We want to bid when the public water labs tender for new separation systems, and we have no cooled benchtop autosampler to put in. It takes samples from vials or plates and injects them into the pump's stream at up to 350 bar. Plan for 1,000 a year. It has to take two standard ANSI/SLAS plates, up to 384 wells, or at least 80 capped 12 x 32 mm vials. That's 1 kg on board and nothing taller than 40 mm. It should draw 400 µL at a go, in steps of 0.1 µL or finer, get from the wash to the bottom of any vial in 8 s, and notice when a vial is missing. Samples sit at 4 °C in a 25 °C room.

It stands in a stack, so keep it within 340 wide, 400 high and 650 deep with everything that sticks out, and under 25 kg. It carries 50 kg of other modules on top. The open door may stand out 120 mm at most, and people will lean on it or on the sample tray with 50 N. It runs on 100 to 240 V through a C14 inlet, with a 200 W supply. Give it 10-32 coned ports for 1/16 inch tube, two 9-pin D-subs and drains for 1/4 inch hose. The tenders ask for IEC 61010-1, which allows moving parts 150 N near hands, and the labs' own staff must be able to change wear parts with hand tools.

Works cost should stay under €3,200. We have the usual instrument maker's shop: assembly benches, mills, lathes and a sheet-metal corner. Around us are suppliers for castings, rubber, mouldings, extrusions, springs, gears, circuit boards, coatings and printed parts.

The designer's answer:

**What the bench and the samples fix**

1. **Load cases.** The needle must pierce a septum while something holds the vial down. The injection path sees 35 MPa. The roof carries 50 kg, and a hand puts 50 N on the open door or the tray. Spills, condensate and solvent are normal.

**Reaching 768 wells from a narrow box**

2. **The tray moves fore and aft, the needle left and right.** A still tray under a two-way gantry would leave the cold space open over its whole area. Here the racks draw back into an insulated hood. Corner wells of two 384-well plates lie 154.5 mm apart across and 103.5 mm apart fore and aft. The carriage travels 176 mm, which includes the wash station at the far left. The tray travels 137 mm.

3. **A belt drives the tray.** A screw would lie in condensate. The motor hangs under a dry, raised seat in the pan, and the tray rolls on four stainless ball bearings. The 24-tooth pulley has a pitch radius of 7.64 mm, so the rated 25 N takes 0.19 N m of the motor's 0.42. Accelerating about 2 kg at 2 m/s² takes 4 N.

4. **A screw with a 10 mm lead drives the carriage.** At 80 mm/s it turns at 8 rev/s. A 2 mm lead would need 40 rev/s, where a stepper has little torque left. The carriage's tongues run in acetal bars about 51 mm apart. While a septum is pierced, 25 N pushes up at the needle and the drive pushes down 27 mm behind it, so each bar takes 25 × 27 / 51 = 13 N.

**Two needles, one motor**

5. **The needle motor stays on the beam.** On the carriage it would add 280 g and a heavy moving cable. A 12-tooth pinion runs the beam's whole length, and the slider's rack travels along it. The belt reduces 30:16, so 60 N at the rack takes 60 × 0.0042 / 1.875 = 0.13 N m.

6. **A spring and a stop replace a second motor.** This is where the cost aim decides. A 1.6 mm piercing needle goes down 30 mm and stops, and the 0.8 mm sample needle goes on to 56 mm. The spring has a rate of about 0.8 N/mm. It is compressed 31 mm at rest (25 N) and 57 mm at full depth (46 N), within the drive's 60 N. The tip stops 1.5 mm above the floor of the rack's well.

7. **A sprung stripper holds the vial down.** Its foot rests on the cap, and its height tells a light barrier whether a vial is there. It presses with 6.5 N, which leaves about 18 of the piercing spring's 25 N for the septum. Whether both are enough for the labs' caps has to be tested; if not, the springs must change.

**Measuring microlitres, switching 350 bar**

8. **Syringe.** A 500 µL syringe has a 60 mm stroke. One full step of a 2 mm screw is 0.01 mm, or 0.083 µL. A 5 mm lead would give 0.21 µL a full step, and the target would then hang on microsteps.

9. **Syringe valve.** A lapped stainless plug turns on a PTFE seat under a 32 N spring, which follows wear. The aluminium housing holds the threads and is not wetted. The seat lies in it with 0.06 mm of play under a screwed bonnet, for a pressed one could not be changed by hand.

10. **Injection valve.** A six-port rotary valve switches a loop into the stream. Disc springs press a bought PEEK seal with 940 N on 20 mm² of land, which is 47 MPa against 35. A 72:18 gear pair turns it, so the 1.3 N m peak takes 0.33 N m at the motor. A pin in a pocket sets both ends of its 60°.

**Cold, and where the water goes**

11. **Two thermoelectric modules cool the air.** A refrigerant compressor would take the room of the electrics and need a refrigeration technician. The modules run in series at 24 V and 4 A, 96 W. A partition in the hood sends the air past the racks and back to the fan. The pan's floor falls nearly 3 mm to a front drain.

**A door under a stack**

12. **The door swings up, then slides in.** Swung level alone, it would stand 224 mm out. Pushed back 134 mm, it stands out 90. It then lies on two acetal rests. With 50 N at its front edge, each rest carries 50 × 232 / 101 / 2 = 57 N.

13. **Housing.** Chassis, deck and rear panel are 1.5 mm galvanised sheet. The bulkhead behind the wet parts is stainless. At the front, the stacked load goes through the side shells and base sides, whose front bosses have 1.8 mm webs.

**Power and wiring**

14. **Electrics sit on a deck behind the bulkhead, above the wet space.** Cooler, fans and air pump take 96 + 7 + 4 = 107 W of the 200 W supply. All motor leads but the syringe valve's stay behind the bulkhead. Only two sensor leads and an air tube loop to the carriage, and the needle's tube arches to the valve. One controller board on the rear panel has six stepper drivers. The door's switch has two contacts. Each holds on its own transistor, and the two transistors stand in series before the drivers of needle, carriage and syringe. The controller checks contacts and transistors at each opening, keeps the three drives off if one has failed, and homes them once the door is shut.

**Making**

- *Sheet panels and brackets:* laser-cut and folded, so 1,000 a year needs no press tools. Clinch nuts and standoffs give them most of their threads.
- *Mouldings:* ABS for housing pieces, glass-filled PP for the pan, PP for racks and leak tray. They need draft, even walls and rounded inside corners. The foam tub and hood are moulded from beads.
- *Milled aluminium:* beam, end plates, carriage and slider. Bearing and dowel seats share a set-up where they must agree.
- *Turned pieces:* stainless for shafts and needle nuts, PP at the drains, acetal where the door slides.
- *Heat sinks:* sawn from extruded profile, then milled flat.
- *Bought:* motors, rails, lead screws, belts, bearings, syringe, rotor seal, fans, supply and sensors.

**Assembly and service**

1. Fit nuts, feet, pillars, base sides and drains to the chassis.
2. Lower in the tub, then the pan with its tray, then cooler and hood.
3. Add the base front and wash station.
4. Build the injection valve, syringe unit and beam onto the bulkhead at the bench, and lower it in.
5. Fit deck, rear panel, side panels and cover.
6. Fit the shroud with its door, then bottle and racks.

The rotor seal comes out after the stator's tubes and three screws. The syringe unscrews from the front. With the syringe valve's motor, bonnet and fittings off, a 5 mm rod pushes its seat up through the syringe's port. Both needles are held by nuts, which a 1.5 mm pin turns.

**Check against the brief**

- *Size:* met; 303 wide, 363 high and 572 deep, over screw heads, handle and duct.
- *Mass:* met; 21 kg.
- *Samples:* met; 96 vials or two plates. The farthest corner wells leave 1 to 2 mm of travel.
- *40 mm containers:* met; the stripper's foot rests 56 mm above the nest.
- *1 kg payload:* met; the loaded tray's 2 kg or so take 4 N of the drive's rated 25, and each roller carries 5 N.
- *Wash to vial in 8 s:* 1.4 + 2.2 + 1.4 = 5.0 s before ramps; to be tested.
- *400 µL and 0.1 µL steps:* met; 500 and 0.083. Dosing accuracy is to be tested.
- *Missing vial:* a sensor is fitted; to be tested.
- *350 bar:* the seal pressure suffices; leakage and life are to be tested.
- *4 °C:* to be tested, and only with an insulating front cover. The hood has stops for one, but it is not yet in this set. It must be designed and supplied with the instrument, and leave the needles their way in.
- *50 kg on top, 50 N on door or tray:* to be tested.
- *Open door:* met once it is pushed in; 90 mm. On the way there it stands out 224 mm, over the 120 allowed; the buyer has yet to be asked whether that may be.
- *Mains and connections:* met; a C14 inlet, a 200 W supply for 100 to 240 V, six 10-32 coned ports, two 9-pin D-subs and two drains with 7 mm stems for 1/4 inch hose. The drives' share of the 200 W is to be tested.
- *IEC 61010-1:* to be tested. At full current, needle and carriage could reach 0.42 × 1.875 / 0.0042 = 187 N and 2π × 0.42 / 0.01 = 264 N before friction, and the syringe drive peaks at 200 N. All three exceed the 150 N allowed, and a needle pierces a finger with far less. So opening the door cuts the current to all three motors, and either of its two contacts is enough. What can still push is the piercing spring, with 46 N, and the tray, with 0.42 / 0.00764 = 55 N at the most. Either is enough to drive a needle into a finger, so a guard for the points must be worked out before release. The cut-off has to be tested with each single fault.
- *Wear parts:* partly missed. Syringe, rotor seal and the syringe valve's seat come out with hand tools; whether the seat seals with its play has to be tested. The stripper stands 5.5 mm from the axis of the needles' nuts and leaves a spanner no room, so both have holes for a pin. The sample needle leaves upward, and its tip must rise 263 - 163.5 = 99.5 mm to clear the needle head. With its tail unscrewed, the slider pushed down 30 mm and the open door drawn out 15, its nut has 359.5 - 236 = 123.5 mm under the roof; the leak tray lies 28 mm behind it. But the air seal sits under a glued bush, which needs a fixing that can be undone; its seat is 1.2 mm deep, too little for a sound thread.
- *€3,200:* not costed; pieces and assembly hours must be priced for 1,000 a year before release.

Some weak spots stay open. The drives run without encoders, so a stalled axis must be homed again. A leak drains away, but no sensor reports it. We must ask the buyer whether the labs can do without both.

**An uncovered tray and a captive seal**

The model below still lacks the insulating cover, a guard for the needles' points and a bush that can be undone. All three hold up release, and until the guard is fitted and the door's cut-off has passed its test, nobody may reach inside with the power on.

design.py (build123d, millimetres) builds the pieces and their assembly, and ends with product, the parts list, where each made piece names the folder of its shop programs. Its other words: bodies: what moves as one, the first standing still; joins: how the copies of a body hold; joints: a tree, each at 0 in the pose drawn; stops: copies that meet at the end of a range; couples: gears, screws, belts and cables; followers: pushed along until they touch; springs: their two ends; cables: drawn only; order: each copy with the way it comes from, and how far; show: about six seconds of the product at work; yearly: how many are made in a year; spec: the ratings, loads, sizes and flows of such a product; drives: what moves each axis; tools: tool points with their payload. Part 1 of 6:

FILE: design.py
"""Cooled benchtop autosampler: a tray for two racks, a needle carriage, a syringe and a six-port valve."""

import math
from collections import Counter
from functools import cache

from build123d import *


RIGHT, LEFT, BACK, FORE, UP, DOWN = (1, 0, 0), (-1, 0, 0), (0, 1, 0), (0, -1, 0), (0, 0, 1), (0, 0, -1)
CUT, KEEP = Mode.SUBTRACT, Mode.INTERSECT
SIDES = (-1, 1)

# ---- Housing. Its pieces share one datum: the middle of the front face, on the bench.
HALF, HEIGHT = 150, 361
SKIRT_Z, BASE_Z, CORNER = 8, 102, 15  # lower edge, top and corner radius of the base
WALL, DRAFT = 3, 0.6  # of the large mouldings
LEAN = math.tan(math.radians(DRAFT))
SHUT = 4  # degrees by which an edge leans where the mould's halves shut on each other
COVE, RIB_COVE = 0.5, 0.25  # radius in a moulding's inside corners and at the roots of its ribs, as a share of the wall
SHEET, BEND = 1.5, 3  # steel sheet, and the outside radius of its bends
THICK = 2  # sheet of brackets and facings
INSIDE = HALF - SHEET
BULK_Y = 212  # front face of the bulkhead
BULK_BACK, FACING_Y = BULK_Y + SHEET, BULK_Y - THICK
SEAM_Y = FACING_Y - 0.3  # where the grey shells meet the cover
REAR_Y, DUCT_Y = 484, 548  # rear panel and cooler duct
FOOT_H = 12
FLOOR_Z = FOOT_H + SHEET  # top of the chassis floor
APRON_Y, APRON_TOP, CHEEK_X, CHEEK_TOP = 16, 61, 138.5, 40  # flanges of the chassis; its cheeks run through from foot to foot
FOOT_FLANGE_X = 133  # the feet of bulkhead and rear panel end inside the cheeks
LEG_Y = 262  # end of the bulkhead's side flanges
DECK_Z, DECK_NOTCH = 179, (-89, 272)  # shelf for the electrics
FRONT_HALF = 124  # blue part of the base
TUCK = 9  # how far the lower edge of its grey sides is drawn in
PLATE_HALF, PLATE_Z, PLATE_H, PLATE_SINK = 108.5, 54.5, 30, 0.6  # name plate
DRAIN_XS, DRAIN_Z, DRAIN_D = (-134.5, -104), 23, 14
HOLDER, HOLDER_TOP, HOLDER_WALL = (-143, -85, 58, 146), 127, 2.5  # pocket of the wash bottle
BOTTLE = (51, 80, 121)
BOTTLE_AT = ((HOLDER[0] + HOLDER[1]) / 2, (HOLDER[2] + HOLDER[3]) / 2, BASE_Z)
RIDGE_XS, RIDGE_YS, RIDGE_TOP = (-76, 145.4), (60, 200), 109
GUTTER_AT, FUNNEL_D, FUNNEL_H = (-83.5, 152), 11, 3  # waste funnel under the wash station's spout
POST_X, POST_YS, POST_Z = 128, (2, 32), 183
JAMB_Y, JAMB_T, JAMB_W = 25, 2.4, 5.5  # front edge of the side shells under the posts, and its rib
TONGUE = (1.3, 2.2)  # holds a shell's lower edge between deck and base side; its rebate is deeper, for the stub of its gate
SHELL_SCREW_YS, SHELL_SCREW_Z = (62, 110, 158), 349  # they hold the roof, clear of the door's swing
BASE_SCREW_YS, BASE_SCREW_Z = (72, 190), 29  # they hold the base's sides on the cheeks
WEB_T, SHELL_WEB_Z, BASE_WEB_Z = 1.8, 320, 17  # webs brace the front bosses of both, which bear what is stacked on the roof
DECK_GATE_Y = 40  # the tongue starts behind the stub of the deck's gate
PANE, PANE_T, BORDER = (38, 148, 197, 308), 2, 8.5  # side windows
GASKET_T, GASKET_GAP = 3, 2  # the foam is squeezed by a third
LIGHT, LIGHT_R, PANE_R, PANE_BOSS = (PANE[0] + 7, PANE[1] - 7, PANE[2] + BORDER, PANE[3] - BORDER), 5, 2, 5.5
INSERT = (3, 3)  # M2, melted into the shell
TUBE_GATE = (160, 303, 335)  # side openings for the capillaries
ROOF_END_Y, ROOF_EDGE_Z = 165, 318  # side flanges of the roof, which carry the open door
COVER_R, COVER_Z = 4.5, 322  # the cover ends on the side panels
DUCT_HALF, DUCT_ZS = 80, (36, 178)
SLOT_W, SLOT_PITCH = 5, 10  # air slots

# ---- Door, about its pivot, lying level
PIVOT_Y, PIVOT_Z, DOOR_SLIDE, PIN_D = 142, 335, 134, 6
DOOR_FACE, DOOR_HALF, DOOR_CORNER = 8, 127, 27
DOOR_YS = (-232, -154, 12)  # lower edge, end of the wide part, upper edge
DOOR_FLANGE, DOOR_WING, DOOR_RIB, DOOR_LIP = -24, -16.5, -12, 7
DOOR_INNER, PIN_SEAT = DOOR_FACE - WALL, DOOR_HALF + DOOR_FLANGE * LEAN
WING_ARCH = [(HALF - 5, DOOR_WING - 1), (HALF - 9, DOOR_RIB + 3, 8), (DOOR_HALF, DOOR_RIB + 3)]  # lower edge of a wing's end wall
RIB_YS, RIB_T = (DOOR_YS[1] + WALL / 2, DOOR_YS[2] - 2), 2.8
GLASS_HALF, GLASS_YS, GLASS_LAP = 122.2, (-149.6, 7.1), 11
DOOR_TAIL, DOOR_TAIL_R, DOOR_TAPER_Y = -21, 8, -95  # the flanges taper to a round end, which rides up on the rests
REST_AT, REST_D, REST_L = (41, 305), 12, 6  # the open door slides on two round acetal rests
CATCH, CATCH_X, CATCH_Z = (4, 15, 3), 144.3, 150  # a pair of magnets at each jamb holds the door shut with about 5 N
CLIP_W, CLIP_T, CLIP_GAP, CLIP_NOTCH, CLIP_FOOT = 15, 0.8, 2.4, 2, 5  # narrower than the ribs, so that the clips spring on
CLIP_XS = ((-114.5, 0, 114.5), (-114.5, -8, 114.5))
HANDLE_HALF, HANDLE_H, HANDLE_R, HANDLE_YS, HANDLE_WALL = 116, 24, 320, (-228, -182), 2.5
GRIP_HALF, GRIP_H = 47, 15.5
GRIP = [(GRIP_HALF + 0.5, DOOR_FACE - 1), (GRIP_HALF - 0.5, DOOR_FACE + GRIP_H, 9)]  # for the fingers
HANDLE_SCREW, HANDLE_PEG = (109, -215), (6, 5)  # the pegs locate it and take its screws
REED_AT, MAGNET_AT, MAGNET = (-80, 9), (-67, -213), (15, 8)  # door switch and its magnet

# ---- Cold compartment and tray, about the tray's centre line
TRAY_X, TRAY_TRAVEL = 35, 137
FOAM_HALF, FOAM_FRONT, FOAM_BACK, FOAM_CORNER = 108.3, 4.5, 423, 14
RIM_YS, RIM_TOP, RIM_INNER = (14, 24), 107, 97.5
HOOD_Y, HOOD_TOP, MOUTH_HALF, MOUTH_TOP, MOUTH_STEP = 170, 175, 87.5, 160, (92.5, 129)
BAFFLE = (-24, 42, 305, 317)  # the cold air comes out on its left, and goes back on its right
PARTITION_US, FAN_WALL, FAN_WALL_LEFT, FOAM_GAP = (-25, -17), 10, -48, 0.7  # walls from the baffle to the fins and round the fan, down to the pan
TUB_Z, SKID_U = 52, 60
PAN_TOP, PAN_WALL, PAN_HALF, PAN_YS = 97, 2.5, 87.5, (12, 410.5)
PAN_FLOOR = (70.5, 73.5)  # falls toward the drain at the front
PAN_UNDER, PAN_DRAIN = PAN_TOP - PAN_WALL, (-60, 30)
TRACK_U, TRACK_Z = 78, 80.5
RAIL_US, RAIL_YS = (80, 97), (25, 314)
RAIL_TOP = PAN_TOP + THICK
PILLAR_U, PILLAR_H, PILLAR_YS = 94, 80, {-1: (99, 137, 290), 1: (137, 290)}
CARRIER_YS, CARRIER_HALF, CARRIER_WING, CARRIER_WALL = (164, 300), 79, 89, 2.5
CARRIER_Z, NEST_Z, CARRIER_TOP, CARRIER_CHIN = 81.5, 102, 104.5, 4  # the front wall stands back from the idler
NEST_SIDE, NEST_FRONT = 0.6, 0.9  # room for the largest plate of ANSI/SLAS 1-2004, also when the carrier is cold
NOTCH_U, NOTCH_W, NOTCH_Z, NOTCH_BACK, NOTCH_SCREW = 42, 21, 90, 180, 175.7  # finger notches, with the rack springs
ROLLER_D, ROLLER_U, ROLLER_YS = 16, 81, (178, 286)
ROLLER_Z = TRACK_Z + ROLLER_D / 2
ROLLER_PAD, ROLLER_SEAT, ROLLER_SEAT_DEEP = 79.9, 4.95, 15  # reamed to grip the knurl of a 5 mm pin, whose collar stops on the pad
LEAF_T, LEAF_KNEE, LEAF_PRESS = 0.25, 2.5, 0.6  # with its free bend a rack spring is preloaded by 1 mm, to 6 N
RACK_W, RACK_L, RACK_H, RACK_U = 85.48, 127.76, 20, 43.5  # ANSI/SLAS 1-2004 footprint
RACK_Y = sum(CARRIER_YS) / 2
WELLS, WELL_PITCH, WELL_D, WELL_DEEP = (6, 8), (13.3, 13.8), 12.3, 16  # for 12 x 32 vials
BELT_PITCH, BELT_W, BELT_BACK, BELT_LAND, BELT_TOOTH = 2, 6, 0.38, 0.25, 0.7  # GT2
TRAY_TEETH, TRAY_BELT = 24, 640
BELT_U, BELT_Z, IDLER_Y = 8, 89, 21.5
DRIVE_Y = IDLER_Y + (TRAY_BELT - TRAY_TEETH * BELT_PITCH) / 2
ISLAND_Z, IDLER_Z, TAKE_UP = 77.5, 84, 2  # dry seats of motor and idler; the motor slides each way to tension the belt
CLAMP_Z, CLAMP_U = 96.5, -4.5

# ---- Cooler
COOL_Z, FIN_PITCH, FIN_ROOT, FIN_TIP, SINK_BASE = 118, 10, 2.4, 1.6, 10
COLD_Y, COLD_HALF, COLD_FINS, COLD_FIN_H = 410, 60, 9, 23
BLOCK_HALF, BLOCK_T, MODULE, MODULE_T, CLAMP_SCREW_U = 53, 15, 40, 4, 47
BED, BED_PLAY, LOCK_T = 0.5, 0.2, 1.2  # the modules lie in two crossed, milled beds, under spring washers
HOT_Y, HOT_Z = COLD_Y + BLOCK_T + MODULE_T - 2 * BED, COOL_Z - FIN_PITCH
HOT_HALF, HOT_FINS, HOT_FIN_H = 80, 12, 40
FAN_T, FAN_PITCH = 25, {60: 50, 120: 105}
COLD_FAN_U, COLD_FAN_Y, COLD_FAN_Z = 28, COLD_Y - SINK_BASE - COLD_FIN_H, COOL_Z - FIN_PITCH  # it blows into the right half of the fins, and the air leaves them on the left
AIR_HOLE = (25, 330)  # for the leads of the cold space

# ---- Cross beam
BEAM_XS, BEAM_Y, BEAM_Z, BEAM_HALF = (-79, 124.5), 198, 227, 33
BAR_Y, BAR_H, GROOVE_YS, GROOVE_DEEP = 188, 8.5, (191, 195), 2.5
REBATE, TONGUE_PLAY = 1, 0.03  # the guide bars lie against shoulders of the beam
BEAM_X = sum(BEAM_XS) / 2
BAR_SCREW_XS, BAR_SCREW_Z = [BEAM_X + 60 * k for k in (-1.5, -0.5, 0.5, 1.5)], BEAM_HALF - 3.2
END_T, END_FRONT, END_BACK = 5, 171, 313
END_X = BEAM_XS[1] + END_T
END_SCREW_Y, END_SCREW_Z, END_DOWEL_Z, END_DOWEL = BEAM_Y + 6, 19, 26, (3, 8)  # two dowels in each end of the beam fix the pinion's depth and the lead screw's line
DOWEL_FIT = 0.02  # play of a dowel in the piece that comes off
PINION_AT, SCREW_AT = (180, 236), (186, 217)
PINION_MODULE, PINION_TEETH, PINION_SHIFT, PINION_TURN = 0.7, 12, 0.5, 120
PINION_TIP = 10  # shortened, which leaves a land of 0.5 on each tooth
SCREW_D, SCREW_LEAD, SCREW_STARTS, NUT_SEAT = 6, 10, 4, 10.1
JOURNAL, BEARING_D, BEARING_W, SHOULDER_D = 4, 9, 4, 7.5  # 684
BEARING_SEAT, SHAFT_SPACER = BEARING_D - 0.01, 1.5  # a light press
KEEPER_R = 6.3  # screws whose heads keep the bearings in
SMALL_TEETH, BIG_TEETH, NEEDLE_BELT, CARRIAGE_BELT = 16, 30, 172, 240
PULLEY_X, PULLEY_HUB, PULLEY_FLANGE, PULLEY_FACE = END_X + 0.5, 4.5, 0.5, 7
BELT_PLANE = PULLEY_HUB + PULLEY_FLANGE + PULLEY_FACE / 2
HOUSING_RIM, HOUSING_X, HOUSING_Y, HOUSING_WALL, HOUSING_BEVEL = 129, 145, 166, 2, 16
WINDOW_X = 82  # opening in the bulkhead for the two motors
BACKING = (-60, 128, 176, 271)  # black facing behind the beam
TIE_MOUNT, TIE_MOUNT_AT = (11, 10, 5), (117, 187)

# ---- Needle unit, about the needle's axis
NEEDLE_X, NEEDLE_Y, CARRIAGE_TRAVEL = -62, 148, 176  # with the tray, it reaches the corner wells of two 384-well plates
NEEDLE_TRAVEL, PIERCE_TRAVEL = 56, 30
CARRIAGE_US, CARRIAGE_WALL, CARRIAGE_ZS, TONGUE_US = (-11, 7.5), -8, (177, 272), (-16, 10)
ZRAIL_V, ZRAIL_ZS, ZBLOCK_Z = 16.5, (180, 265), 248
RAIL_EDGE, RAIL_EDGE_ZS = 1.1, (186, 250)  # the rail lies against a shoulder of the carriage
LIP, LIP_V, LIP_HALF = (1.5, 1.3), ZRAIL_V + 8.5, 6.5  # and a lip of the slider behind the runner; the rack's thrust keeps both shut
SLIDER_T, SLIDER_FRONT, RACK_ZS, TOWER_BEVEL = 5, 7.1, (232, 294.5), 2  # the tower passes under the valve's nuts and tubes
RACK_V = PINION_AT[0] - NEEDLE_Y - PINION_MODULE * (PINION_TEETH / 2 + PINION_SHIFT)  # pitch line
RACK_PITCH = math.pi * PINION_MODULE
RACK_GAPS = [PINION_AT[1] + k * RACK_PITCH for k in range(-1, 27)]
ROD_AT, ROD_D, ROD_SEAT, ROD_L = (10, 16.2), 6, 6.03, 109  # fast in the air block; it slides in two lugs 77 apart
LUG_U, LUG_HALF, LUG_ZS, TOWER_V = 14.5, 4.5, ((206, 210), (282, 288)), 21.7
GUIDE_V, GUIDE_ZS, GUIDE_T = 24, (278.5, 285), 2  # screws and flange of the upper lug
HEAD_ZS, HEAD_FRONT, SKIRT_BOTTOM, BRACKET_U, BRACKET_STEP = (257, 263), -6.4, 231, 27, (5.5, 0.8)
HEAD_SEAT_Z, HEAD_DOWEL, HEAD_DOWEL_VS = 259.5, (2, 6), (9.6, 19.2)  # two dowels in the slider set the sample needle in line with the piercing needle
AIR_ZS, AIR_LEFT, AIR_PORT_Z, AIR_SEAT_Z = (219, 230.5), -5.5, 225, 217
SAMPLE_NEEDLE, SAMPLE_TIP = (0.8, 0.3, 97, 20), 163.5
AIR_NEEDLE, AIR_TIP = (1.6, 1.1, 62, 60), 158.5  # at rest its point lies in the stripper's foot
O_RING, GLAND, NEEDLE_BUSH = (0.74, 1.02), (2.4, 1.3), (4, 1.2)  # bore and cord; diameter and depth of the two seats
AIR_NUT_L, AIR_THREAD, AIR_BORE = 5.2, 6.3, 7.7  # the air nut's spigot, and the depths for it
NUT_RELIEF = 1.2  # behind the threads of the needles' nuts
PIN_HOLE = (1.6, 1.2)  # diameter and depth of the holes round their heads, for a 1.5 mm pin
UNION_D, UNION_PITCH, UNION_HEAD = 6, 0.75, (7, 3)  # the sample needle's nut
TAIL_D, TAIL_PITCH, TAIL_CORE, TAIL_TAPPED = 3.5, 0.635, 2.9, 4.4  # its port, 6-40 UNF with a flat bottom
SLEEVE, SLEEVE_AT, SLEEVE_WAY = (1.6, 2.6, 0, 18), (8.5, -14, 296), (0.64, -0.76, 0.12)  # white sleeve on the needle's tail
TAIL_DEEP = HEAD_ZS[1] + UNION_HEAD[1] - SAMPLE_TIP - SAMPLE_NEEDLE[2]  # the needle ends flush with its floor
STRIPPER_U, STRIPPER_W, STRIPPER_T, STRIPPER_ZS, STRIPPER_PINS = 9.5, 8, 3.92, (158, 277), (243.5, 260)
SHOULDER, SHOULDER_HEAD, STRIPPER_SLOT = 4, 1, 4.05  # diameter and length of the shoulders that it slides on; their low heads pass under its spring
SOLE_HALF, SHANK_U, SHANK_H = 6.3, 2.3, 17.5  # over an empty well, foot and shank pass between the neighbours' caps
SOLE_SLOT = (3.4, 2.3)  # over a low plate the foot drops off the piercing needle; this slot takes its point in again
HOOK_D, HOOK_L, HOOK_V, HOOK_Z = 4, 7, 7, 274.5  # the stripper's spring hangs on a grooved post
FORK_W, FORK_END, FORK_TOP, FORK_PIN, FORK_PIN_Z = 2.2, 11.2, 214, (2, 8), 212  # its lower loop goes round a pin in a fork of the air block, with free air under it
FLAG_U = 17.7  # tip of the stripper's flag
P_CLIP_AT, P_CLIP_REACH, P_CLIP_BORE, P_CLIP_WALL = (11, 255), 8, 4, 0.7  # holds the two sensor leads on the carriage
VIAL_SENSOR_Z, HOME_SENSOR_Z = 266, 269
WASH_ZS, WASH_HALF, WASH_FLOOR, WASH_FOOT, WASH_LIP = (104, 157), 5.5, 106.5, 111, 114
WELL, BASIN, OVERFLOW_D, OVERFLOW_AT, OVERFLOW_END = 4, (9, 3), 2.5, (-2.2, 3.4), 122.5  # the well fills to its basin, and runs over into the spout
SPOUT, SPOUT_WAY, SPOUT_L = (-21.5, OVERFLOW_AT[1], WASH_LIP - 0.2), (math.cos(math.radians(22)), 0, math.sin(math.radians(22))), 21
WASH_SCREW = (TRAY_X - PILLAR_U - NEEDLE_X, PILLAR_YS[-1][1] - NEEDLE_Y)
WELL_LEAD, WASH_DOWEL, WASH_DOWEL_Z = 1.5, (4.3, 2.5), PAN_TOP + 0.2  # a cone leads the needle in; a dowel in the rail keeps the station from turning

# ---- Syringe unit, about the syringe's axis
SYRINGE_X, SYRINGE_Y, STROKE = -105, 193, 60
SYRINGE_BACK = BULK_Y - SYRINGE_Y
SV_HALF, SV_ZS, SV_FOOT, SV_PORT_Z = 12, (267, 288), 246, 281
PLUG_BORE, PLUG_ZS, PLUG_HEAD, PLUG_STEM, PLUG_WASHER = 7.4, (282.5, 304), 2, 4, 0.8  # a spring presses the plug's flat face on its seat
WAY_D, WAY_R, WAY_DEEP = 1, 2.3, 0.8  # passages that end in the seat, and the groove that joins them
BONNET_D, BONNET_TOP, BONNET_WALL, BONNET_SCREW = 10, 296, 1.2, 6.4
BONNET_FLANGE, BONNET_Z = 22, 286.5  # its flange is sunk in the housing, and holds the seat down
SEAT_D, SEAT_PLAY, FERRULE_D = 14, 0.06, 5.1  # the PTFE seat lies loose in a metal housing, which has all the threads
HUB_D, COUPLING_ZS, DISC_ZS, COLLAR_R = 12, (298.5, 312.5), (312.7, 318.8), 12  # Oldham coupling, and the disc for the home sensor
HUB_SCREW_ZS = (315, 309.5, 301.5)  # set screws of the disc and of the coupling's two hubs
PORT_D, PORT_PITCH, PORT_CORE, PORT_DEEP, PORT_TAPPED = 6.35, 0.907, 5.5, 6.4, 5  # 1/4-28 UNF, flat bottom
PORT_SCREWED = PORT_TAPPED - 0.3  # ferrule and syringe seal on the port's floor, which lies in the seat
SEAT_Z = SV_ZS[0] + PORT_TAPPED
SHELF_Z, SHELF_LEG, SHELF_TAB = 322, 301, 7
BOX_HALF, BOX_FRONT, BOX_ZS, BOX_BEAD = 34, -22, (298.5, 355), (0.5, 1.5)
BOX_NOTCH = [(HUB_D / 2 + 3.4, SYRINGE_BACK + 1), (HUB_D / 2 + 1.5, -HUB_D / 2 - 1.5, 6)]  # for the coupling; its sides lean, for the mould to shut on
ARM_Z, ARM_HALF, NOSE_HALF, NOSE_UNDER = 174, 11, 7.5, 5
SLOT_HALF, SLOT_ZS = 9, (95, 246)  # it ends under the deck, so that the arm shuts against no edge
LIFT_V, LIFT_Z, SRAIL_U, SRAIL_ZS = 46, 92, -25, (96, 194)  # screw motor and rail behind the bulkhead
STROKE_SENSOR = (-83, 109)

# ---- Injection valve, about its seal face, with z toward the user
VALVE_AT, VALVE_D, VALVE_TURN = (37, 200, 314), 37, 60
VALVE_EAR, VALVE_FLANGE, VALVE_BACK, SPIGOT_D = 22, (-10, -7), -23, 24
VALVE_BOLT_R, STATOR_T = 14.5, 7
PASSAGE_R, PASSAGE_D, PORT_TILT, PORT_L = 2.2, 0.5, 30, 15
NUT_D, NUT_PITCH, NUT_DEEP, TUBE_SEAT = 4.83, 0.794, 5.4, 12  # 10-32 UNF
NUT_SCREWED, NUT_CORE, CONE_DEEP, CONE_DS, CONE_ANGLE, PILOT_BORE = 4.8, 4.05, 6.6, (3.9, 2), 40, 1.6  # standard coned port for 1/16 inch tube and its ferrule
SEAL_T, SEAL_PIN_R, SEAL_PINS = 3, 5.5, (0, 120, 225)  # the seal fits one way only
SEAL_LAND, SEAL_GROOVE = (1.3, 3.1), 0.6  # the disc springs press this ring of PEEK on the lapped stator with 47 MPa
STOP_PIN, STOP_ANGLE, STOP_REACH, STOP_Z, STOP_DEEP = (3, 10), 300, 11.5, -5.5, 7.5  # a pin in the rotor's head meets the walls of a pocket at load and at inject
WEEP_ANGLE, WEEP_Z = STOP_ANGLE - 3, -2  # a leak at the seal drips from that pocket into the leak tray
ROTOR_D, ROTOR_HEAD, STEM_D, DISC_H, THRUST_H = 16, 5, 8, 1, 5
GEAR_MODULE, GEAR_TEETH, GEAR_HUBS, GEAR_Z, GEAR_W = 0.8, (72, 18), (24, 12), -24.5, 6
GEAR_CENTRES = GEAR_MODULE * sum(GEAR_TEETH) / 2 + 0.1  # opened for backlash; stem and motor are piloted in one plate
BUSH_D, GEAR_HUB_L, GEAR_PIN = 10, 8, (3, 24)  # a spring pin goes through the gear's hub and the stem
FLAG_FLATS, FLAG_R, FLAG_SPAN = (-2.2, 2.6), 13.5, 52  # two unequal flats key the flag; it darkens its sensor everywhere but at the two stops
VALVE_WEB_Y, VALVE_FOOT_U, STEM_END, STEM_TAPPED = 240, 43, -44.7, 6.5
VALVE_PLATE = (35.5, -28, 32)
LEAK_XS, LEAK_Y, LEAK_FLAT, LEAK_ZS, LEAK_DEEP, LEAK_WALL = (-88, 138), 180, (-27, 66), (292.5, 298), 8, 1.5
LEAK_EARS, LEAK_EAR_Z, LEAK_REAR = (-60, 128), 308, 2.6
LEAK_DRAIN, LEAK_SPIGOT, LEAK_BARB, LEAK_BORE = (-21, 288.5), (7, 20), (8, 6), 4.6  # a barbed spigot at its floor goes through the bulkhead, for a 6 mm hose
LEAK_SPACER, LEAK_EAR_T = 2.5, 1.9
TUBE_GUIDE, TUBE_GUIDE_ATS = (13, 6.5, 8), [(136, 332.5), (-17.5, 315)]  # on the bulkhead, for the user's capillaries

# ---- Electrics
MOTOR = {17: (42.3, 31, 3), 14: (35.2, 26, 3)}  # NEMA size: side, screw pitch, thread
PILOT_D, SHAFT_D, SHAFT_L = 22, 5, 18
SUPPLY_AT, SUPPLY = (15, 402), (215, 115, 30)
PUMP_AT, PUMP_PITCH = (-40, 300), 44
BOARD, BOARD_AT, BOARD_T, BOARD_CORNER = (220, 120), (25, REAR_Y - 10, 285), 1.6, 3
BOARD_HOLES = [(x, y) for x in (-105, 0, 105) for y in (-55, 55)] + [(-105, 0), (105, 0)]
INLET_AT, DSUB_ATS = (-116, 232), [(-116, 290), (-116, 320)]
DSUB_CUT, DSUB_PITCH, DSUB_HOLE = (20.5, 11.4), 25, 3.1  # D-sub 9 (IEC 60807-3), mounted from behind
JACK_D, JACK_PITCH, JACK_POST, JACK_STUD = 2.84, 0.635, (4.75, 4.8), 4.8  # its jack posts, 4-40 UNC
GROMMETS = {"carriage": (-80, 272), "syringe valve": (SYRINGE_X, 311)}
DECK_GROMMETS = [(-120, 320), (TRAY_X + AIR_HOLE[0], AIR_HOLE[1])]
FAN_GROMMET = (TRAY_X - 69.5, 167)
BOND_AT = (-128.5, 265.5)
EARTH_AT, EARTH_STACK = (INLET_AT[0], 268), 4.7  # the earth stud carries two lugs, each under its own washer and nut
MOTOR_SOCKETS = ("syringe valve", "syringe", "valve", "tray", "needle", "carriage")
SENSOR_SOCKETS = ("syringe valve", "syringe", "vial", "needle", "carriage", "valve", "tray")
# Sockets on the board: poles, pitch, and where their middle lies
SOCKETS = {f"{name} motor": (4, 2.5, -85 + 34 * k, 46) for k, name in enumerate(MOTOR_SOCKETS)}
SOCKETS |= {f"{name} sensor": (3, 2.5, -14 + 17 * k, -46) for k, name in enumerate(SENSOR_SOCKETS)}
SOCKETS |= {name: (4 if name == "door" else 2, 2.5, -86 + 13 * k, -46) for k, name in enumerate(("hot fan", "cold fan", "compressor", "door", "thermistor"))}
SOCKETS |= {"supply": (2, 3.96, -92, -12), "cooler": (2, 3.96, -92, -29), "serial": (5, 2.5, 92, -10), "remote": (6, 2.5, 90, -28)}  # no sensor's plug fits the serial socket
CLEARANCE = {2: 2.4, 2.5: 2.9, 2.9: 3.4, 3: 3.4, 4: 4.5}
PITCH = {2: 0.4, 2.5: 0.45, 3: 0.5, 4: 0.7, 5: 0.8, 8: 1.25}
CLINCH = {2.5: (4.2, 6.3, 1.5), 3: (4.2, 6.3, 1.5), 4: (5.4, 7.9, 2)}  # shank, body, height
PILOT = 2.3  # for 2.9 screws in plastics
BACKLASH = 0.08  # of each gear and of the rack
LEAD_IN = 0.5  # chamfer at the mouth of a seat
WASHER = (3.2, 7, 0.5)  # M3


# ---- Features that the pieces are built from


def at(point, way=UP, across=None):
    """A place whose z runs along way."""
    return Plane(point, x_dir=across or (BACK if abs(way[0]) > 0.9 else RIGHT), z_dir=way).location


def polar(r, angle):
    return r * math.cos(math.radians(angle)), r * math.sin(math.radians(angle))


def swung(corners, angle):
    """An outline turned about its origin."""
    return [(*(a + b for a, b in zip(polar(u, angle), polar(v, angle + 90))), *r) for u, v, *r in corners]


def rect(u0, u1, v0, v1, r=0):
    return [(u0, v0, r), (u1, v0, r), (u1, v1, r), (u0, v1, r)]


def both(half):
    """An outline from its right half."""
    return half + [(-u, *rest) for u, *rest in half[::-1] if u]


def sketch(corners):
    """A face from its corners (u, v), each with a radius if it is rounded."""
    if sum(a[0] * b[1] - a[1] * b[0] for a, b in zip(corners, corners[1:] + corners[:1])) < 0:
        corners = corners[::-1]
    points, runs = [Vector(c[:2]) for c in corners], []
    for k, corner in enumerate(corners):
        p, r = points[k], corner[2] if len(corner) > 2 else 0
        a, b = (points[k - 1] - p).normalized(), (points[(k + 1) % len(points)] - p).normalized()
        half = math.radians(a.get_angle(b)) / 2
        reach = r / math.tan(half)
        runs.append((p + a * reach, p + (a + b).normalized() * (r / math.sin(half) - r), p + b * reach) if r else (p,))
    with BuildSketch() as face:
        with BuildLine():
            for run, following in zip(runs, runs[1:] + runs[:1]):
                if len(run) == 3:
                    ThreePointArc(*run)
                if (following[0] - run[-1]).length > 1e-5:
                    Line(run[-1], following[0])
        make_face()
    return face.sketch


def prism(axis, start, end, corners, draft=0, mode=Mode.ADD, end_r=0):
    """Extrudes an outline along x, y or z from start to end; draft narrows it on the way, and end_r rounds its far edges."""
    k = "xyz".index(axis)
    spot = lambda level, u=0, v=0: Vector(*[u, v][:k], level, *[u, v][k:])
    plane = Plane(at(spot(start), tuple(spot(math.copysign(1, end - start)))))
    outline = sketch([(*tuple(plane.to_local_coords(spot(start, u, v)))[:2], *r) for u, v, *r in corners])
    with BuildPart() as tool:
        extrude(outline, amount=abs(end - start), taper=draft)
        if end_r:
            fillet(tool.faces().sort_by(Axis.Z)[-1].edges(), end_r)
    add(plane * tool.part, mode=mode)


def sharp_edges(part, **where):
    """The sharp edges that lie at a level, or between two, along x, y or z; and whether each is an inside corner."""
    spans = {axis.upper(): span if isinstance(span, tuple) else (span, span) for axis, span in where.items()}
    within = lambda point: all(low - 0.01 < getattr(point, axis) < high + 0.01 for axis, (low, high) in spans.items())
    normals = {edge: [] for edge in part.edges() if all(within(edge @ t) for t in (0, 0.5, 1))}
    for face in part.faces():
        for edge in normals.keys() & face.edges():
            normals[edge].append(face.normal_at(edge @ 0.5))
    return {edge: part.is_inside(edge @ 0.5 + (sides[0] - sides[-1]) * 0.02) for edge, sides in normals.items() if sides[0].get_angle(sides[-1]) > 30}


def cove(part, r, **where):
    """Rounds the inside corners that lie there."""
    fillet([edge for edge, hollow in sharp_edges(part, **where).items() if hollow], r)


def block(x0, x1, y0, y1, z0, z1, mode=Mode.ADD):
    with Locations(((x0 + x1) / 2, (y0 + y1) / 2, (z0 + z1) / 2)):
        Box(abs(x1 - x0), abs(y1 - y0), abs(z1 - z0), mode=mode)


def bosses(points, way, d, length, draft=0, mode=Mode.ADD):
    foot = (Align.CENTER, Align.CENTER, Align.MIN)
    with Locations(*[at(p, way) for p in points]):
        if draft:
            Cone(d / 2, d / 2 - length * math.tan(math.radians(draft)), length, align=foot, mode=mode)
        else:
            Cylinder(d / 2, length, align=foot, mode=mode)


def holes(points, way, d, depth, draft=0):
    bosses(points, way, d, depth, draft, CUT)


def drilled(points, way, d, depth, angle=118):
    """Holes that end in the drill's point."""
    with BuildPart() as drill:
        turned([(0, 0), (d / 2, 0), (d / 2, depth), (0, depth + d / 2 / math.tan(math.radians(angle / 2)))])
    with Locations(*[at(p, way) for p in points]):
        add(drill.part, mode=CUT)


def countersunk(points, way, d, lead=LEAD_IN):
    """Lead-in chamfers at the mouths of holes."""
    holes(points, way, d + 2 * lead, lead + 0.2, 45)


def tapped(points, way, d, depth, pitch=None):
    """Blind threads, with the drilled hole going on under them."""
    pitch = pitch or PITCH[d]
    holes(points, way, d, depth)
    holes(points, way, round((d - pitch) * 20) / 20, depth + 2 * pitch)


def dowelled(points, way, d, depth):
    """Reamed blind holes, with the drilled hole going on under them."""
    holes(points, way, d, depth)
    drilled(points, way, d - 0.2, depth + 0.5)


def slots(axis, start, end, centres, du, dv):
    """Round-ended slots, du by dv, through a sheet."""
    k = "xyz".index(axis)
    with BuildPart() as punch:
        prism(axis, start, end, rect(-du / 2, du / 2, -dv / 2, dv / 2, min(du, dv) / 2))
    with Locations(*[(*c[:k], 0, *c[k:]) for c in centres]):
        add(punch.part, mode=CUT)


def turned(profile, mode=Mode.ADD):
    """Revolves corners (r, z) about z."""
    revolve(Plane.XZ * sketch(profile), Axis.Z, mode=mode)


def fold(axis, start, end, path, t=SHEET, r=None):
    """Folded sheet from start to end along the axis; the path runs on the outside of its first bend."""
    r = r or t
    ways = [(Vector(b) - Vector(a)).normalized() for a, b in zip(path, path[1:])]
    turns = [math.copysign(1, a.cross(b).Z) for a, b in zip(ways, ways[1:])]
    normals = [Vector(-w.Y, w.X) * turns[0] for w in ways]
    shifts = [normals[0], *((a + b) / (1 + a.dot(b)) for a, b in zip(normals, normals[1:])), normals[-1]]
    outer = [0, *(r + t if turn == turns[0] else r for turn in turns), 0]
    near = [(*p, radius) for p, radius in zip(path, outer)]
    far = [(p[0] + s.X * t, p[1] + s.Y * t, radius and 2 * r + t - radius) for p, s, radius in zip(path, shifts, outer)]
    prism(axis, start, end, near + far[::-1])


def gear_teeth(module, teeth, z0, z1, shift=0, tip_d=None):
    """An involute spur gear about z, with a tooth on +x."""
    pitch_r = module * teeth / 2
    base, tip, root = pitch_r * math.cos(math.radians(20)), tip_d / 2 if tip_d else pitch_r + module * (1 + shift), pitch_r - module * (1.25 - shift)
    involute = lambda r: math.tan(a := math.acos(min(base / r, 1))) - a
    thick = module * (math.pi / 2 + 2 * shift * math.tan(math.radians(20))) - BACKLASH
    half = lambda r: math.degrees(thick / 2 / pitch_r + involute(pitch_r) - involute(r))
    radii = [max(base, root) + (tip - max(base, root)) * k / 3 for k in range(4)]
    flank = [(root, half(root))] * (root < base) + [(r, half(r)) for r in radii]
    tooth = [(r, -a) for r, a in flank] + flank[::-1]
    with BuildSketch(Plane.XY.offset(z0)) as outline:
        Polygon(*[polar(r, a + 360 * k / teeth) for k in range(teeth) for r, a in tooth], align=None)
    extrude(outline.sketch, amount=z1 - z0)


def pitch_radius(teeth):
    return teeth * BELT_PITCH / (2 * math.pi)


def belt_centres(first, second, length):
    """The distance between two pulleys under a belt of that length."""
    free, step = length - (first + second) * BELT_PITCH / 2, pitch_radius(first) - pitch_radius(second)
    return (free + math.sqrt(free**2 - 8 * step**2)) / 4


def belt_point(first, second, length, s, out=0):
    """The point that lies s along a belt, clockwise from the top of its first pulley."""
    c, r1, r2 = belt_centres(first, second, length), pitch_radius(first), pitch_radius(second)
    a = math.asin((r1 - r2) / c)
    run, wrap, s = c * math.cos(a), r2 * (math.pi - 2 * a), s % length
    if s < run:
        return (r1 + out) * math.sin(a) + s * math.cos(a), (r1 + out) * math.cos(a) - s * math.sin(a)
    if s < run + wrap:
        x, y = polar(r2 + out, math.degrees(math.pi / 2 - a - (s - run) / r2))
        return c + x, y
    if (s := s - run - wrap) < run:
        return c + (r2 + out) * math.sin(a) - s * math.cos(a), -(r2 + out) * math.cos(a) - s * math.sin(a)
    return polar(r1 + out, math.degrees(a - math.pi / 2 - (s - run) / r1))


def pulley_turns(first, second, length):
    """How far each pulley is turned, so that a tooth of the belt lies in its first groove."""
    (x1, y1), (x2, y2) = (belt_point(first, second, length, s) for s in (-4 * BELT_PITCH, belt_centres(first, second, length) // BELT_PITCH * BELT_PITCH + 4 * BELT_PITCH))
    return math.degrees(math.atan2(y1, x1)), math.degrees(math.atan2(y2, x2 - belt_centres(first, second, length)))


# ---- Datums of the sub-assemblies
TRAY, UNIT, SYRINGE = Pos(TRAY_X, 0, 0), Pos(NEEDLE_X, NEEDLE_Y, 0), Pos(SYRINGE_X, SYRINGE_Y, 0)
DOOR, VALVE, BOARD_PLACE = Pos(0, PIVOT_Y, PIVOT_Z), at(VALVE_AT, FORE), at(BOARD_AT, FORE)
NEEDLE_MOTOR_AT = (PINION_AT[0] + belt_centres(BIG_TEETH, SMALL_TEETH, NEEDLE_BELT), PINION_AT[1])
CARRIAGE_MOTOR_AT = (SCREW_AT[0] + belt_centres(SMALL_TEETH, SMALL_TEETH, CARRIAGE_BELT), SCREW_AT[1])
VALVE_MOTOR_AT = (VALVE_AT[0], VALVE_AT[2] - GEAR_CENTRES)


def square(u, v, pitch):
    return [(u + a * pitch / 2, v + b * pitch / 2) for a in SIDES for b in SIDES]


def port(number):
    """The mouth of a port of the injection valve; they count anticlockwise from the upper right."""
    return Rot(0, 0, 60 * number) * Pos(PASSAGE_R, 0, 0) * Rot(0, PORT_TILT, 0) * Pos(0, 0, PORT_L)


def cone_depth(d):
    """How deep in a port its cone has this diameter."""
    return CONE_DEEP + (CONE_DS[0] - d) / 2 / math.tan(math.radians(CONE_ANGLE / 2))


def socket_place(name):
    return BOARD_PLACE * Pos(*SOCKETS[name][2:], BOARD_T)


# ---- Fixings. Each group: its screw, the places of the heads, and the piece whose clinch nuts it meets.
SCREWS, NUTS = {}, {}


def fix(group, screw, points, way, datum=Pos(), into=None, grip=None):
    """Enters screws whose heads look along way; their clinch nuts sit grip behind the heads."""
    places = [datum * at(p, way) for p in points]
    SCREWS.setdefault(group, []).extend((screw, place) for place in places)
    if into:
        kind = "Hard clinch nut" if into == "Bulkhead" else "Clinch nut"  # the bulkhead's stainless sheet takes hardened ones
        NUTS.setdefault(into, []).extend((f"{kind} M{size(screw)[0]:g}", place * Pos(0, 0, -grip) * Rot(180, 0, 0)) for place in places)


def size(screw):
    return [float(n) for n in screw.split()[-1].lstrip("M").split("x")]


def clearances(*groups, datum=Pos()):
    """Clearance holes for the screws of these groups."""
    for group in groups:
        d, length = size(SCREWS[group][0][0])
        with Locations(*[datum.inverse() * place * Pos(0, 0, -length / 2) for _, place in SCREWS[group]]):
            Cylinder(CLEARANCE[d] / 2, length + 1, mode=CUT)


def nut_seats(host, datum=Pos()):
    for nut, place in NUTS[host]:
        with Locations(datum.inverse() * place):
            Cylinder(CLINCH[size(nut)[0]][0] / 2, 2 * THICK + 1, mode=CUT)


def spots(group, datum=Pos(), **level):
    """Where a group's screws stand, as seen from a datum, with one coordinate set anew."""
    return [tuple(level.get(axis, round(value, 6)) for axis, value in zip("xyz", (datum.inverse() * place).position)) for _, place in SCREWS[group]]


PILLARS = [(s * PILLAR_U, y) for s in SIDES for y in PILLAR_YS[s]]
FEET = [(s * 118, y) for s in SIDES for y in (60, 410)]
RAIL_SPACERS, SPACER_H = [(-PILLAR_U, PILLAR_YS[-1][0]), (PILLAR_U, PILLAR_YS[1][0])], WASH_ZS[0] - RAIL_TOP
PANE_SCREWS = [(117, PANE[2] + BORDER / 2), (60, PANE[3] - BORDER / 2)]
PANE_X = HALF - WALL - GASKET_GAP - PANE_T
NAME_STANDOFFS = [(s * 102, APRON_Y + SHEET, PLATE_Z) for s in SIDES]
PUMP_STANDOFFS = [(PUMP_AT[0] + s * PUMP_PITCH / 2, PUMP_AT[1], DECK_Z) for s in SIDES]
BOARD_STANDOFFS = [(BOARD_AT[0] + x, REAR_Y, BOARD_AT[2] + y) for x, y in BOARD_HOLES]
COVER_STANDOFFS = [((s * (CHEEK_X - SHEET), y, 29), (s, 0, 0)) for s in SIDES for y in (245, REAR_Y - 13)]
STATOR_BOLTS = [polar(VALVE_BOLT_R, a) for a in (30, 150, 270)]
STATOR_DOWELS = [polar(VALVE_BOLT_R, a) for a in (90, 210)]
CLAMP_SCREWS = [(CLAMP_U, RACK_Y + s * 8) for s in SIDES]
END_DOWELS = {x: [(x, END_SCREW_Y, BEAM_Z + s * END_DOWEL_Z) for s in SIDES] for x in BEAM_XS}
HEAD_DOWELS = [(SLIDER_T / 2, v, HEAD_SEAT_Z) for v in HEAD_DOWEL_VS]
JACK_POSTS = [(x + s * DSUB_PITCH / 2, REAR_Y, z) for x, z in DSUB_ATS for s in SIDES]
TRIM_Y, TRIM_GROUPS = FACING_Y - WASHER[2], ("left trim", "trim tops", "deck trim")
# Light barriers: the place of each one's screw hole, with x toward its fork
SENSORS = {
    "tray": TRAY * at((90, CARRIER_YS[1] + 6, RAIL_TOP), UP, LEFT),
    "carriage": at((NEEDLE_X + CARRIAGE_US[0] + 1.5, BEAM_Y + 7, BEAM_Z + BEAM_HALF), UP, FORE),
    "needle": UNIT * at((CARRIAGE_WALL, 18.5, HOME_SENSOR_Z), RIGHT, FORE),
    "vial": UNIT * at((BRACKET_U - 3, -SHOULDER / 2, VIAL_SENSOR_Z), BACK, LEFT),
    "syringe": at((STROKE_SENSOR[0], BULK_BACK, STROKE_SENSOR[1]), BACK, LEFT),
    "syringe valve": SYRINGE * at((COLLAR_R + 7.2, 0, SHELF_Z), DOWN, LEFT),
    "valve": at((VALVE_AT[0] + 20, VALVE_WEB_Y + SHEET, VALVE_AT[2]), BACK, LEFT),
}
SENSOR_EAR = 2

fix("feet", "Pan screw M4x12", [(*p, FOOT_H - 6) for p in FEET], DOWN, into="Chassis", grip=6 + SHEET)
fix("pillars", "Pan screw M3x8", [(*p, FOOT_H) for p in PILLARS], DOWN, TRAY)
fix("cooler foot", "Pan screw M4x8", [(s * 70, HOT_Y + 12, FOOT_H) for s in SIDES], DOWN, TRAY, "Cooler plate", 2 * SHEET)
fix("bulkhead foot", "Pan screw M4x8", [(x, BULK_Y + 12, FOOT_H) for x in (-126, -87)], DOWN, into="Bulkhead", grip=2 * SHEET)
fix("rear foot", "Pan screw M4x8", [(x, REAR_Y - 12, FOOT_H) for x in (-120, 0, 120)], DOWN, into="Rear panel", grip=2 * SHEET)
fix("name plate", "Pan screw M3x10", [(x, PLATE_SINK - SHEET, z) for x, _, z in NAME_STANDOFFS], FORE)
fix("tray motor", "Pan screw M3x6", [(*p, ISLAND_Z) for p in square(BELT_U, DRIVE_Y, MOTOR[17][1])], UP, TRAY)
fix("idler", "Button screw M4x16", [(BELT_U, IDLER_Y, IDLER_Z + 10)], UP, TRAY)
fix("belt clamp", "Pan screw M3x8", [(*p, CLAMP_Z + CARRIER_WALL) for p in CLAMP_SCREWS], UP, TRAY)
fix("rack springs", "Tapping screw 2.9x6.5", [(s * NOTCH_U, NOTCH_SCREW, NOTCH_Z + LEAF_T) for s in SIDES], UP, TRAY)
fix("rails", "Pan screw M3x10", [(s * PILLAR_U, PILLAR_YS[s][-1], RAIL_TOP) for s in SIDES], UP, TRAY)
fix("rails", "Pan screw M3x16", [(*p, RAIL_TOP + SPACER_H) for p in RAIL_SPACERS], UP, TRAY)
fix("wash station", "Pan screw M3x25", [(*WASH_SCREW, WASH_FOOT)], UP, UNIT)
fix("wash lug", "Cap screw M2x5", [(-9, 0, WASH_ZS[1] - 2)], UP, UNIT)
fix("hot sink", "Pan screw M4x8", [(s * 70, HOT_Y - SHEET, HOT_Z + z) for s in SIDES for z in (-40, 40)], FORE, TRAY)
fix("cooler clamp", "Cap screw M4x35", [(s * CLAMP_SCREW_U, HOT_Y + SINK_BASE + LOCK_T, COOL_Z) for s in SIDES], BACK, TRAY)
fix("cold fan", "Cap screw M4x55", [(COLD_FAN_U + s * FAN_PITCH[60] / 2, COLD_FAN_Y - FAN_T - (s > 0), COLD_FAN_Z + s * FAN_PITCH[60] / 2) for s in SIDES], FORE, TRAY)
fix("hot fan", "Pan screw M4x30", [(x, REAR_Y + FAN_T, z) for x, z in square(0, HOT_Z, FAN_PITCH[120])], BACK, TRAY, "Rear panel", FAN_T + SHEET)
fix("duct", "Pan screw M3x6", [(s * (DUCT_HALF + 9), REAR_Y + SHEET, z) for s in SIDES for z in (55, 160)], BACK, TRAY, "Rear panel", 2 * SHEET)
fix("deck front", "Pan screw M3x6", [(-83, BULK_Y, 166.5)], FORE, into="Deck", grip=2 * SHEET)
fix("deck trim", "Pan screw M3x8", [(138, TRIM_Y, 187.5)], FORE, into="Deck", grip=BULK_BACK + SHEET - TRIM_Y)
fix("deck rear", "Pan screw M3x6", [(x, REAR_Y, DECK_Z + 11) for x in (-125, 0, 125)], BACK, into="Deck", grip=2 * SHEET)
fix("left trim", "Pan screw M3x8", [(-135, TRIM_Y, 233)], FORE, into="Bulkhead", grip=BULK_BACK - TRIM_Y)
fix("trim tops", "Pan screw M3x8", [(138, TRIM_Y, 345)], FORE, into="Bulkhead", grip=BULK_BACK - TRIM_Y)
fix("bond", "Pan screw M3x8", [(BOND_AT[0], BULK_Y, BOND_AT[1])], FORE)
fix("earth", "Pan screw M4x12", [(EARTH_AT[0], REAR_Y, EARTH_AT[1])], BACK)
fix("supply", "Pan screw M4x5", [(SUPPLY_AT[0] + a * 75, SUPPLY_AT[1] + b * 25, DECK_Z) for a in SIDES for b in SIDES], DOWN)
fix("compressor", "Pan screw M3x8", [(x, y, z + 6 + 3) for x, y, z in PUMP_STANDOFFS], UP)
fix("board", "Pan screw M3x6", [(*p, BOARD_T) for p in BOARD_HOLES], UP, BOARD_PLACE)
fix("inlet", "Pan screw M3x8", [(INLET_AT[0] + s * 20, REAR_Y + 3, INLET_AT[1]) for s in SIDES], BACK, into="Rear panel", grip=3 + SHEET)
fix("roof", "Button screw M3x6", [(x, 202, HEIGHT) for x in (-50, 100)], UP, into="Bulkhead", grip=2 * SHEET)
fix("handle", "Tapping screw 2.9x9.5", [(s * HANDLE_SCREW[0], HANDLE_SCREW[1], DOOR_FACE - 7) for s in SIDES], DOWN, DOOR)
fix("beam", "Pan screw M4x10", [(x, BULK_BACK, BEAM_Z + s * 17) for x in (-45, 70) for s in SIDES], BACK)

fix("bars", "Cap screw M2.5x12", [(x, BAR_Y + 2.6, BEAM_Z + s * BAR_SCREW_Z) for s in SIDES for x in BAR_SCREW_XS][:3] + [(x, BAR_Y + 2.6, BEAM_Z + BAR_SCREW_Z) for x in BAR_SCREW_XS], FORE)
fix("bars", "Pan screw M2.5x16", [(BAR_SCREW_XS[-1], BAR_Y, BEAM_Z - BAR_SCREW_Z)], FORE)
fix("left end", "Cap screw M3x12", [(BEAM_XS[0] - END_T, END_SCREW_Y, BEAM_Z + s * END_SCREW_Z) for s in SIDES], LEFT)
fix("right end", "Cap screw M3x12", [(END_X, END_SCREW_Y, BEAM_Z + s * END_SCREW_Z) for s in SIDES], RIGHT)
fix("keepers", "Cap screw M2.5x4", [(BEAM_XS[1], y, z + s * KEEPER_R) for y, z in (PINION_AT, SCREW_AT) for s in SIDES], LEFT)
fix("beam motors", "Pan screw M3x8", [(END_X, *p) for c in (NEEDLE_MOTOR_AT, CARRIAGE_MOTOR_AT) for p in square(*c, MOTOR[17][1])], RIGHT)
fix("drive housing", "Button screw M3x20", [(HOUSING_X, 195, BEAM_Z + s * 24) for s in SIDES], RIGHT)
fix("lead nut", "Cap screw M2.5x8", [(NEEDLE_X + CARRIAGE_US[0] - 2.5, SCREW_AT[0], SCREW_AT[1] + s * 8.5) for s in SIDES], LEFT)
fix("needle rail", "Cap screw M2x5", [(CARRIAGE_WALL + 2.5, ZRAIL_V, sum(ZRAIL_ZS) / 2 + 15 * k) for k in (-2.5, -1.5, -0.5, 0.5, 2.5)], RIGHT, UNIT)
fix("slider", "Cap screw M2x5", [(SLIDER_T - 2, ZRAIL_V + a * 6, ZBLOCK_Z + b * 4) for a in SIDES for b in SIDES], RIGHT, UNIT)
fix("head", "Cap screw M2.5x10", [(SLIDER_T / 2, sum(HEAD_DOWEL_VS) / 2, HEAD_ZS[1])], UP, UNIT)
fix("stripper", "Shoulder screw M3x3", [(STRIPPER_U, -SHOULDER / 2, z) for z in STRIPPER_PINS], BACK, UNIT)
fix("rod guide", "Cap screw M2x6", [(SLIDER_T + GUIDE_T, GUIDE_V, z) for z in GUIDE_ZS], RIGHT, UNIT)
fix("cable clip", "Cap screw M2.5x4", [(CARRIAGE_US[0] - 2 * P_CLIP_WALL, *P_CLIP_AT)], LEFT, UNIT)
fix("syringe rail", "Cap screw M3x8", [(SRAIL_U, SYRINGE_BACK + SHEET + 3.5, sum(SRAIL_ZS) / 2 + 25 * k) for k in (-1.5, -0.5, 0.5, 1.5)], BACK, SYRINGE, "Bulkhead", 3.5 + SHEET)
fix("arm", "Cap screw M3x8", [(SRAIL_U + a * 10, SYRINGE_BACK + SHEET + 18, ARM_Z + b * 7.5) for a in SIDES for b in SIDES], BACK, SYRINGE)
fix("lift bracket", "Pan screw M3x8", [(s * 25, SYRINGE_BACK, LIFT_Z - 16) for s in SIDES], FORE, SYRINGE, "Lift bracket", SHEET + THICK)
fix("lift motor", "Pan screw M3x6", [(*p, LIFT_Z + THICK) for p in square(0, LIFT_V, MOTOR[17][1])], UP, SYRINGE)
fix("lift nut", "Cap screw M3x25", [(0, LIFT_V + s * 8, ARM_Z + ARM_HALF) for s in SIDES], UP, SYRINGE)
fix("plunger", "Cap screw M3x12", [(0, -3.5, ARM_Z)], FORE, SYRINGE)
fix("syringe valve", "Pan screw M3x8", [(s * 6, SYRINGE_BACK + SHEET, z) for s, z in zip(SIDES, (SV_FOOT + 8, SV_ZS[1] - 14))], BACK, SYRINGE)
fix("bonnet", "Cap screw M2x6", [(s * BONNET_SCREW, s * BONNET_SCREW, SV_ZS[1]) for s in SIDES], UP, SYRINGE)
fix("shelf", "Pan screw M3x8", [(s * 17, SYRINGE_BACK - THICK, SHELF_LEG + 7) for s in SIDES], FORE, SYRINGE, "Bulkhead", THICK + SHEET)
fix("shelf motor", "Pan screw M3x6", [(*p, SHELF_Z) for p in square(0, 0, MOTOR[14][1])], DOWN, SYRINGE)
fix("motor box", "Button screw M3x6", [(0, BOX_FRONT, z) for z in (305.5, 313)], FORE, SYRINGE, "Valve shelf", 2 * THICK)
fix("stator", "Cap screw M4x16", [(*p, STATOR_T) for p in STATOR_BOLTS], UP, VALVE)
fix("valve", "Pan screw M3x10", [(s * VALVE_EAR, 0, VALVE_FLANGE[1]) for s in SIDES], UP, VALVE, "Bulkhead", 3 + THICK + SHEET)
fix("valve bracket", "Pan screw M4x8", [(VALVE_AT[0] + s * VALVE_FOOT_U, BULK_Y, VALVE_AT[2]) for s in SIDES], FORE, into="Valve bracket", grip=2 * SHEET)
fix("valve motor", "Pan screw M3x5", [(x, VALVE_WEB_Y, z) for x, z in square(*VALVE_MOTOR_AT, MOTOR[17][1])], FORE)
fix("valve flag", "Pan screw M3x6", [(0, 0, STEM_END - 1 - WASHER[2])], DOWN, VALVE)
fix("leak tray", "Pan screw M3x8", [(x, BULK_Y - LEAK_SPACER - LEAK_EAR_T, LEAK_EAR_Z) for x in LEAK_EARS], FORE, into="Bulkhead", grip=LEAK_EAR_T + LEAK_SPACER + SHEET)
fix("syringe sensor", "Pan screw M2.5x6", [(STROKE_SENSOR[0], BULK_Y, STROKE_SENSOR[1])], FORE)
for name, screw in (("tray", "M2x4"), ("carriage", "M2.5x6"), ("needle", "M2.5x5"), ("vial", "M2.5x5"), ("syringe valve", "M2x4")):
    fix(f"{name} sensor", f"Cap screw {screw}", [(0, 0, SENSOR_EAR)], UP, SENSORS[name])
fix("valve sensor", "Cap screw M2.5x6", [(0, 0, SENSOR_EAR)], UP, SENSORS["valve"], "Valve bracket", SENSOR_EAR + SHEET)
for s, side, inward, outward in ((-1, "left", RIGHT, LEFT), (1, "right", LEFT, RIGHT)):
    fix(f"{side} base side", "Tapping screw 2.9x9.5", [(s * (CHEEK_X - SHEET), y, BASE_SCREW_Z) for y in BASE_SCREW_YS], inward)
    fix(f"{side} shell", "Tapping screw 2.9x9.5", [(s * POST_X, y, SHELL_SCREW_Z) for y in SHELL_SCREW_YS], inward)
    fix(f"{side} pane", "Pan screw M2x5", [(s * PANE_X, *p) for p in PANE_SCREWS], inward)
    fix("door pins", "Pan screw M3x10", [(s * (PIN_SEAT - WALL), 0, 0)], inward, DOOR)
    fix("door rests", "Pan screw M3x6", [(s * (POST_X + SHEET), *REST_AT)], outward)
    fix("cover low", "Button screw M3x8", [(s * HALF, y, z) for (_, y, z), toward in COVER_STANDOFFS if toward == outward], outward)
    fix("cover front", "Button screw M3x6", [(s * HALF, 245, 335)], outward, into="Bulkhead", grip=2 * SHEET)
    fix("panel front", "Button screw M3x6", [(s * HALF, 245, COVER_Z - 13)], outward, into="Bulkhead", grip=2 * SHEET)
    fix("panel rear", "Button screw M3x6", [(s * HALF, REAR_Y - 13, COVER_Z - 13)], outward, into="Rear panel", grip=2 * SHEET)
    fix("cover rear", "Button screw M3x6", [(s * HALF, REAR_Y - 13, 335)], outward, into="Rear panel", grip=2 * SHEET)


# ---- Sheet metal of the housing


def make_chassis():
    cheek = CHEEK_X - BEND
    with BuildPart() as chassis:
        floor = [(142, APRON_Y + BEND), (142, 36), (cheek, 40), (cheek, REAR_Y - BEND)]
        prism("z", FOOT_H, FLOOR_Z, both(floor))
        fold("x", -142, 142, [(30, FOOT_H), (APRON_Y, FOOT_H), (APRON_Y, APRON_TOP)])
        for s in SIDES:
            fold("y", 62, REAR_Y - 5, [(s * 100, FOOT_H), (s * CHEEK_X, FOOT_H), (s * CHEEK_X, CHEEK_TOP)])
        for point, outward in COVER_STANDOFFS:
            holes([point], outward, CLINCH[3][0], SHEET)
        holes([(x, APRON_Y, DRAIN_Z) for x in DRAIN_XS], BACK, 8.2, SHEET)
        holes(NAME_STANDOFFS, FORE, CLINCH[3][0], SHEET)
        slots("z", FOOT_H, FLOOR_Z, [(TRAY_X + SLOT_PITCH * k, 458) for k in range(-8, 9)], SLOT_W, 12)
        clearances("pillars", "cooler foot", "bulkhead foot", "rear foot", "left base side", "right base side")
        nut_seats("Chassis")
    return chassis.part


def make_bulkhead():
    edge, low, high = INSIDE - BEND, FLOOR_Z + BEND, HEIGHT - SHEET - BEND
    arch, window = TRAY_X - FOAM_HALF - 1, (BEAM_Z - BEAM_HALF + 0.5, BEAM_Z + BEAM_HALF - 0.5)
    with BuildPart() as bulkhead:
        web = [(-edge, CHEEK_TOP + 1), (-FOOT_FLANGE_X - 2, CHEEK_TOP + 1, 1), (-FOOT_FLANGE_X - 2, low), (arch, low), (arch, HOOD_TOP, 1), (edge, HOOD_TOP), (edge, window[0]), (WINDOW_X, window[0], 1), (WINDOW_X, window[1], 1), (edge, window[1]), (edge, high), (-edge, high)]
        prism("y", BULK_Y, BULK_BACK, web)
        fold("z", CHEEK_TOP + 1, high - 2, [(-130, BULK_Y), (-INSIDE, BULK_Y), (-INSIDE, LEG_Y)])
        for z0, z1 in ((HOOD_TOP, window[0]), (window[1], high - 2)):
            fold("z", z0, z1, [(130, BULK_Y), (INSIDE, BULK_Y), (INSIDE, LEG_Y)])
        for s in SIDES:  # the legs, beside the cold space and the chassis' cheeks
            block(s * (INSIDE - SHEET), s * INSIDE, BULK_Y + BEND + SHEET, LEG_Y, low + 2, high - 2)
        fold("x", -FOOT_FLANGE_X, arch - 3, [(BULK_Y, 30), (BULK_Y, FLOOR_Z), (BULK_Y + 21, FLOOR_Z)])
        fold("x", -126, 126, [(BULK_BACK, 340), (BULK_BACK, HEIGHT - SHEET), (195, HEIGHT - SHEET)])
        prism("y", BULK_Y, BULK_BACK, rect(SYRINGE_X - SLOT_HALF, SYRINGE_X + SLOT_HALF, *SLOT_ZS, 2), mode=CUT)
        holes([(VALVE_AT[0], BULK_Y, VALVE_AT[2])], BACK, SPIGOT_D + 0.2, SHEET)
        holes([(x, BULK_Y, z) for x, z in GROMMETS.values()], BACK, 12, SHEET)
        holes([(-20, BULK_Y, 276)], BACK, 5, SHEET)
        holes([(LEAK_DRAIN[0], BULK_Y, LEAK_DRAIN[1])], BACK, LEAK_BARB[0] + 1, SHEET)
        clearances("cover low", "deck front", "deck trim", "bond", "beam", "lift bracket", "syringe valve", "valve bracket", "syringe sensor")
        nut_seats("Bulkhead")
    return bulkhead.part


def make_deck():
    front, back, top = BULK_BACK + BEND, REAR_Y - SHEET, DECK_Z + SHEET
    with BuildPart() as deck:
        prism("z", DECK_Z, top, [(DECK_NOTCH[0], front), (144, front), (144, back - BEND), (-144, back - BEND), (-144, DECK_NOTCH[1], 3), (*DECK_NOTCH, 3)])
        fold("x", DECK_NOTCH[0], -76, [(230, top), (BULK_BACK, top), (BULK_BACK, 160)])
        fold("x", 131, 144, [(230, DECK_Z), (BULK_BACK, DECK_Z), (BULK_BACK, 194)])
        fold("x", -140, 140, [(460, DECK_Z), (back, DECK_Z), (back, DECK_Z + 19)])
        holes([(*p, DECK_Z) for p in DECK_GROMMETS], UP, 20, SHEET)
        holes(PUMP_STANDOFFS, UP, CLINCH[3][0], SHEET)
        clearances("supply")
        nut_seats("Deck")
    return deck.part
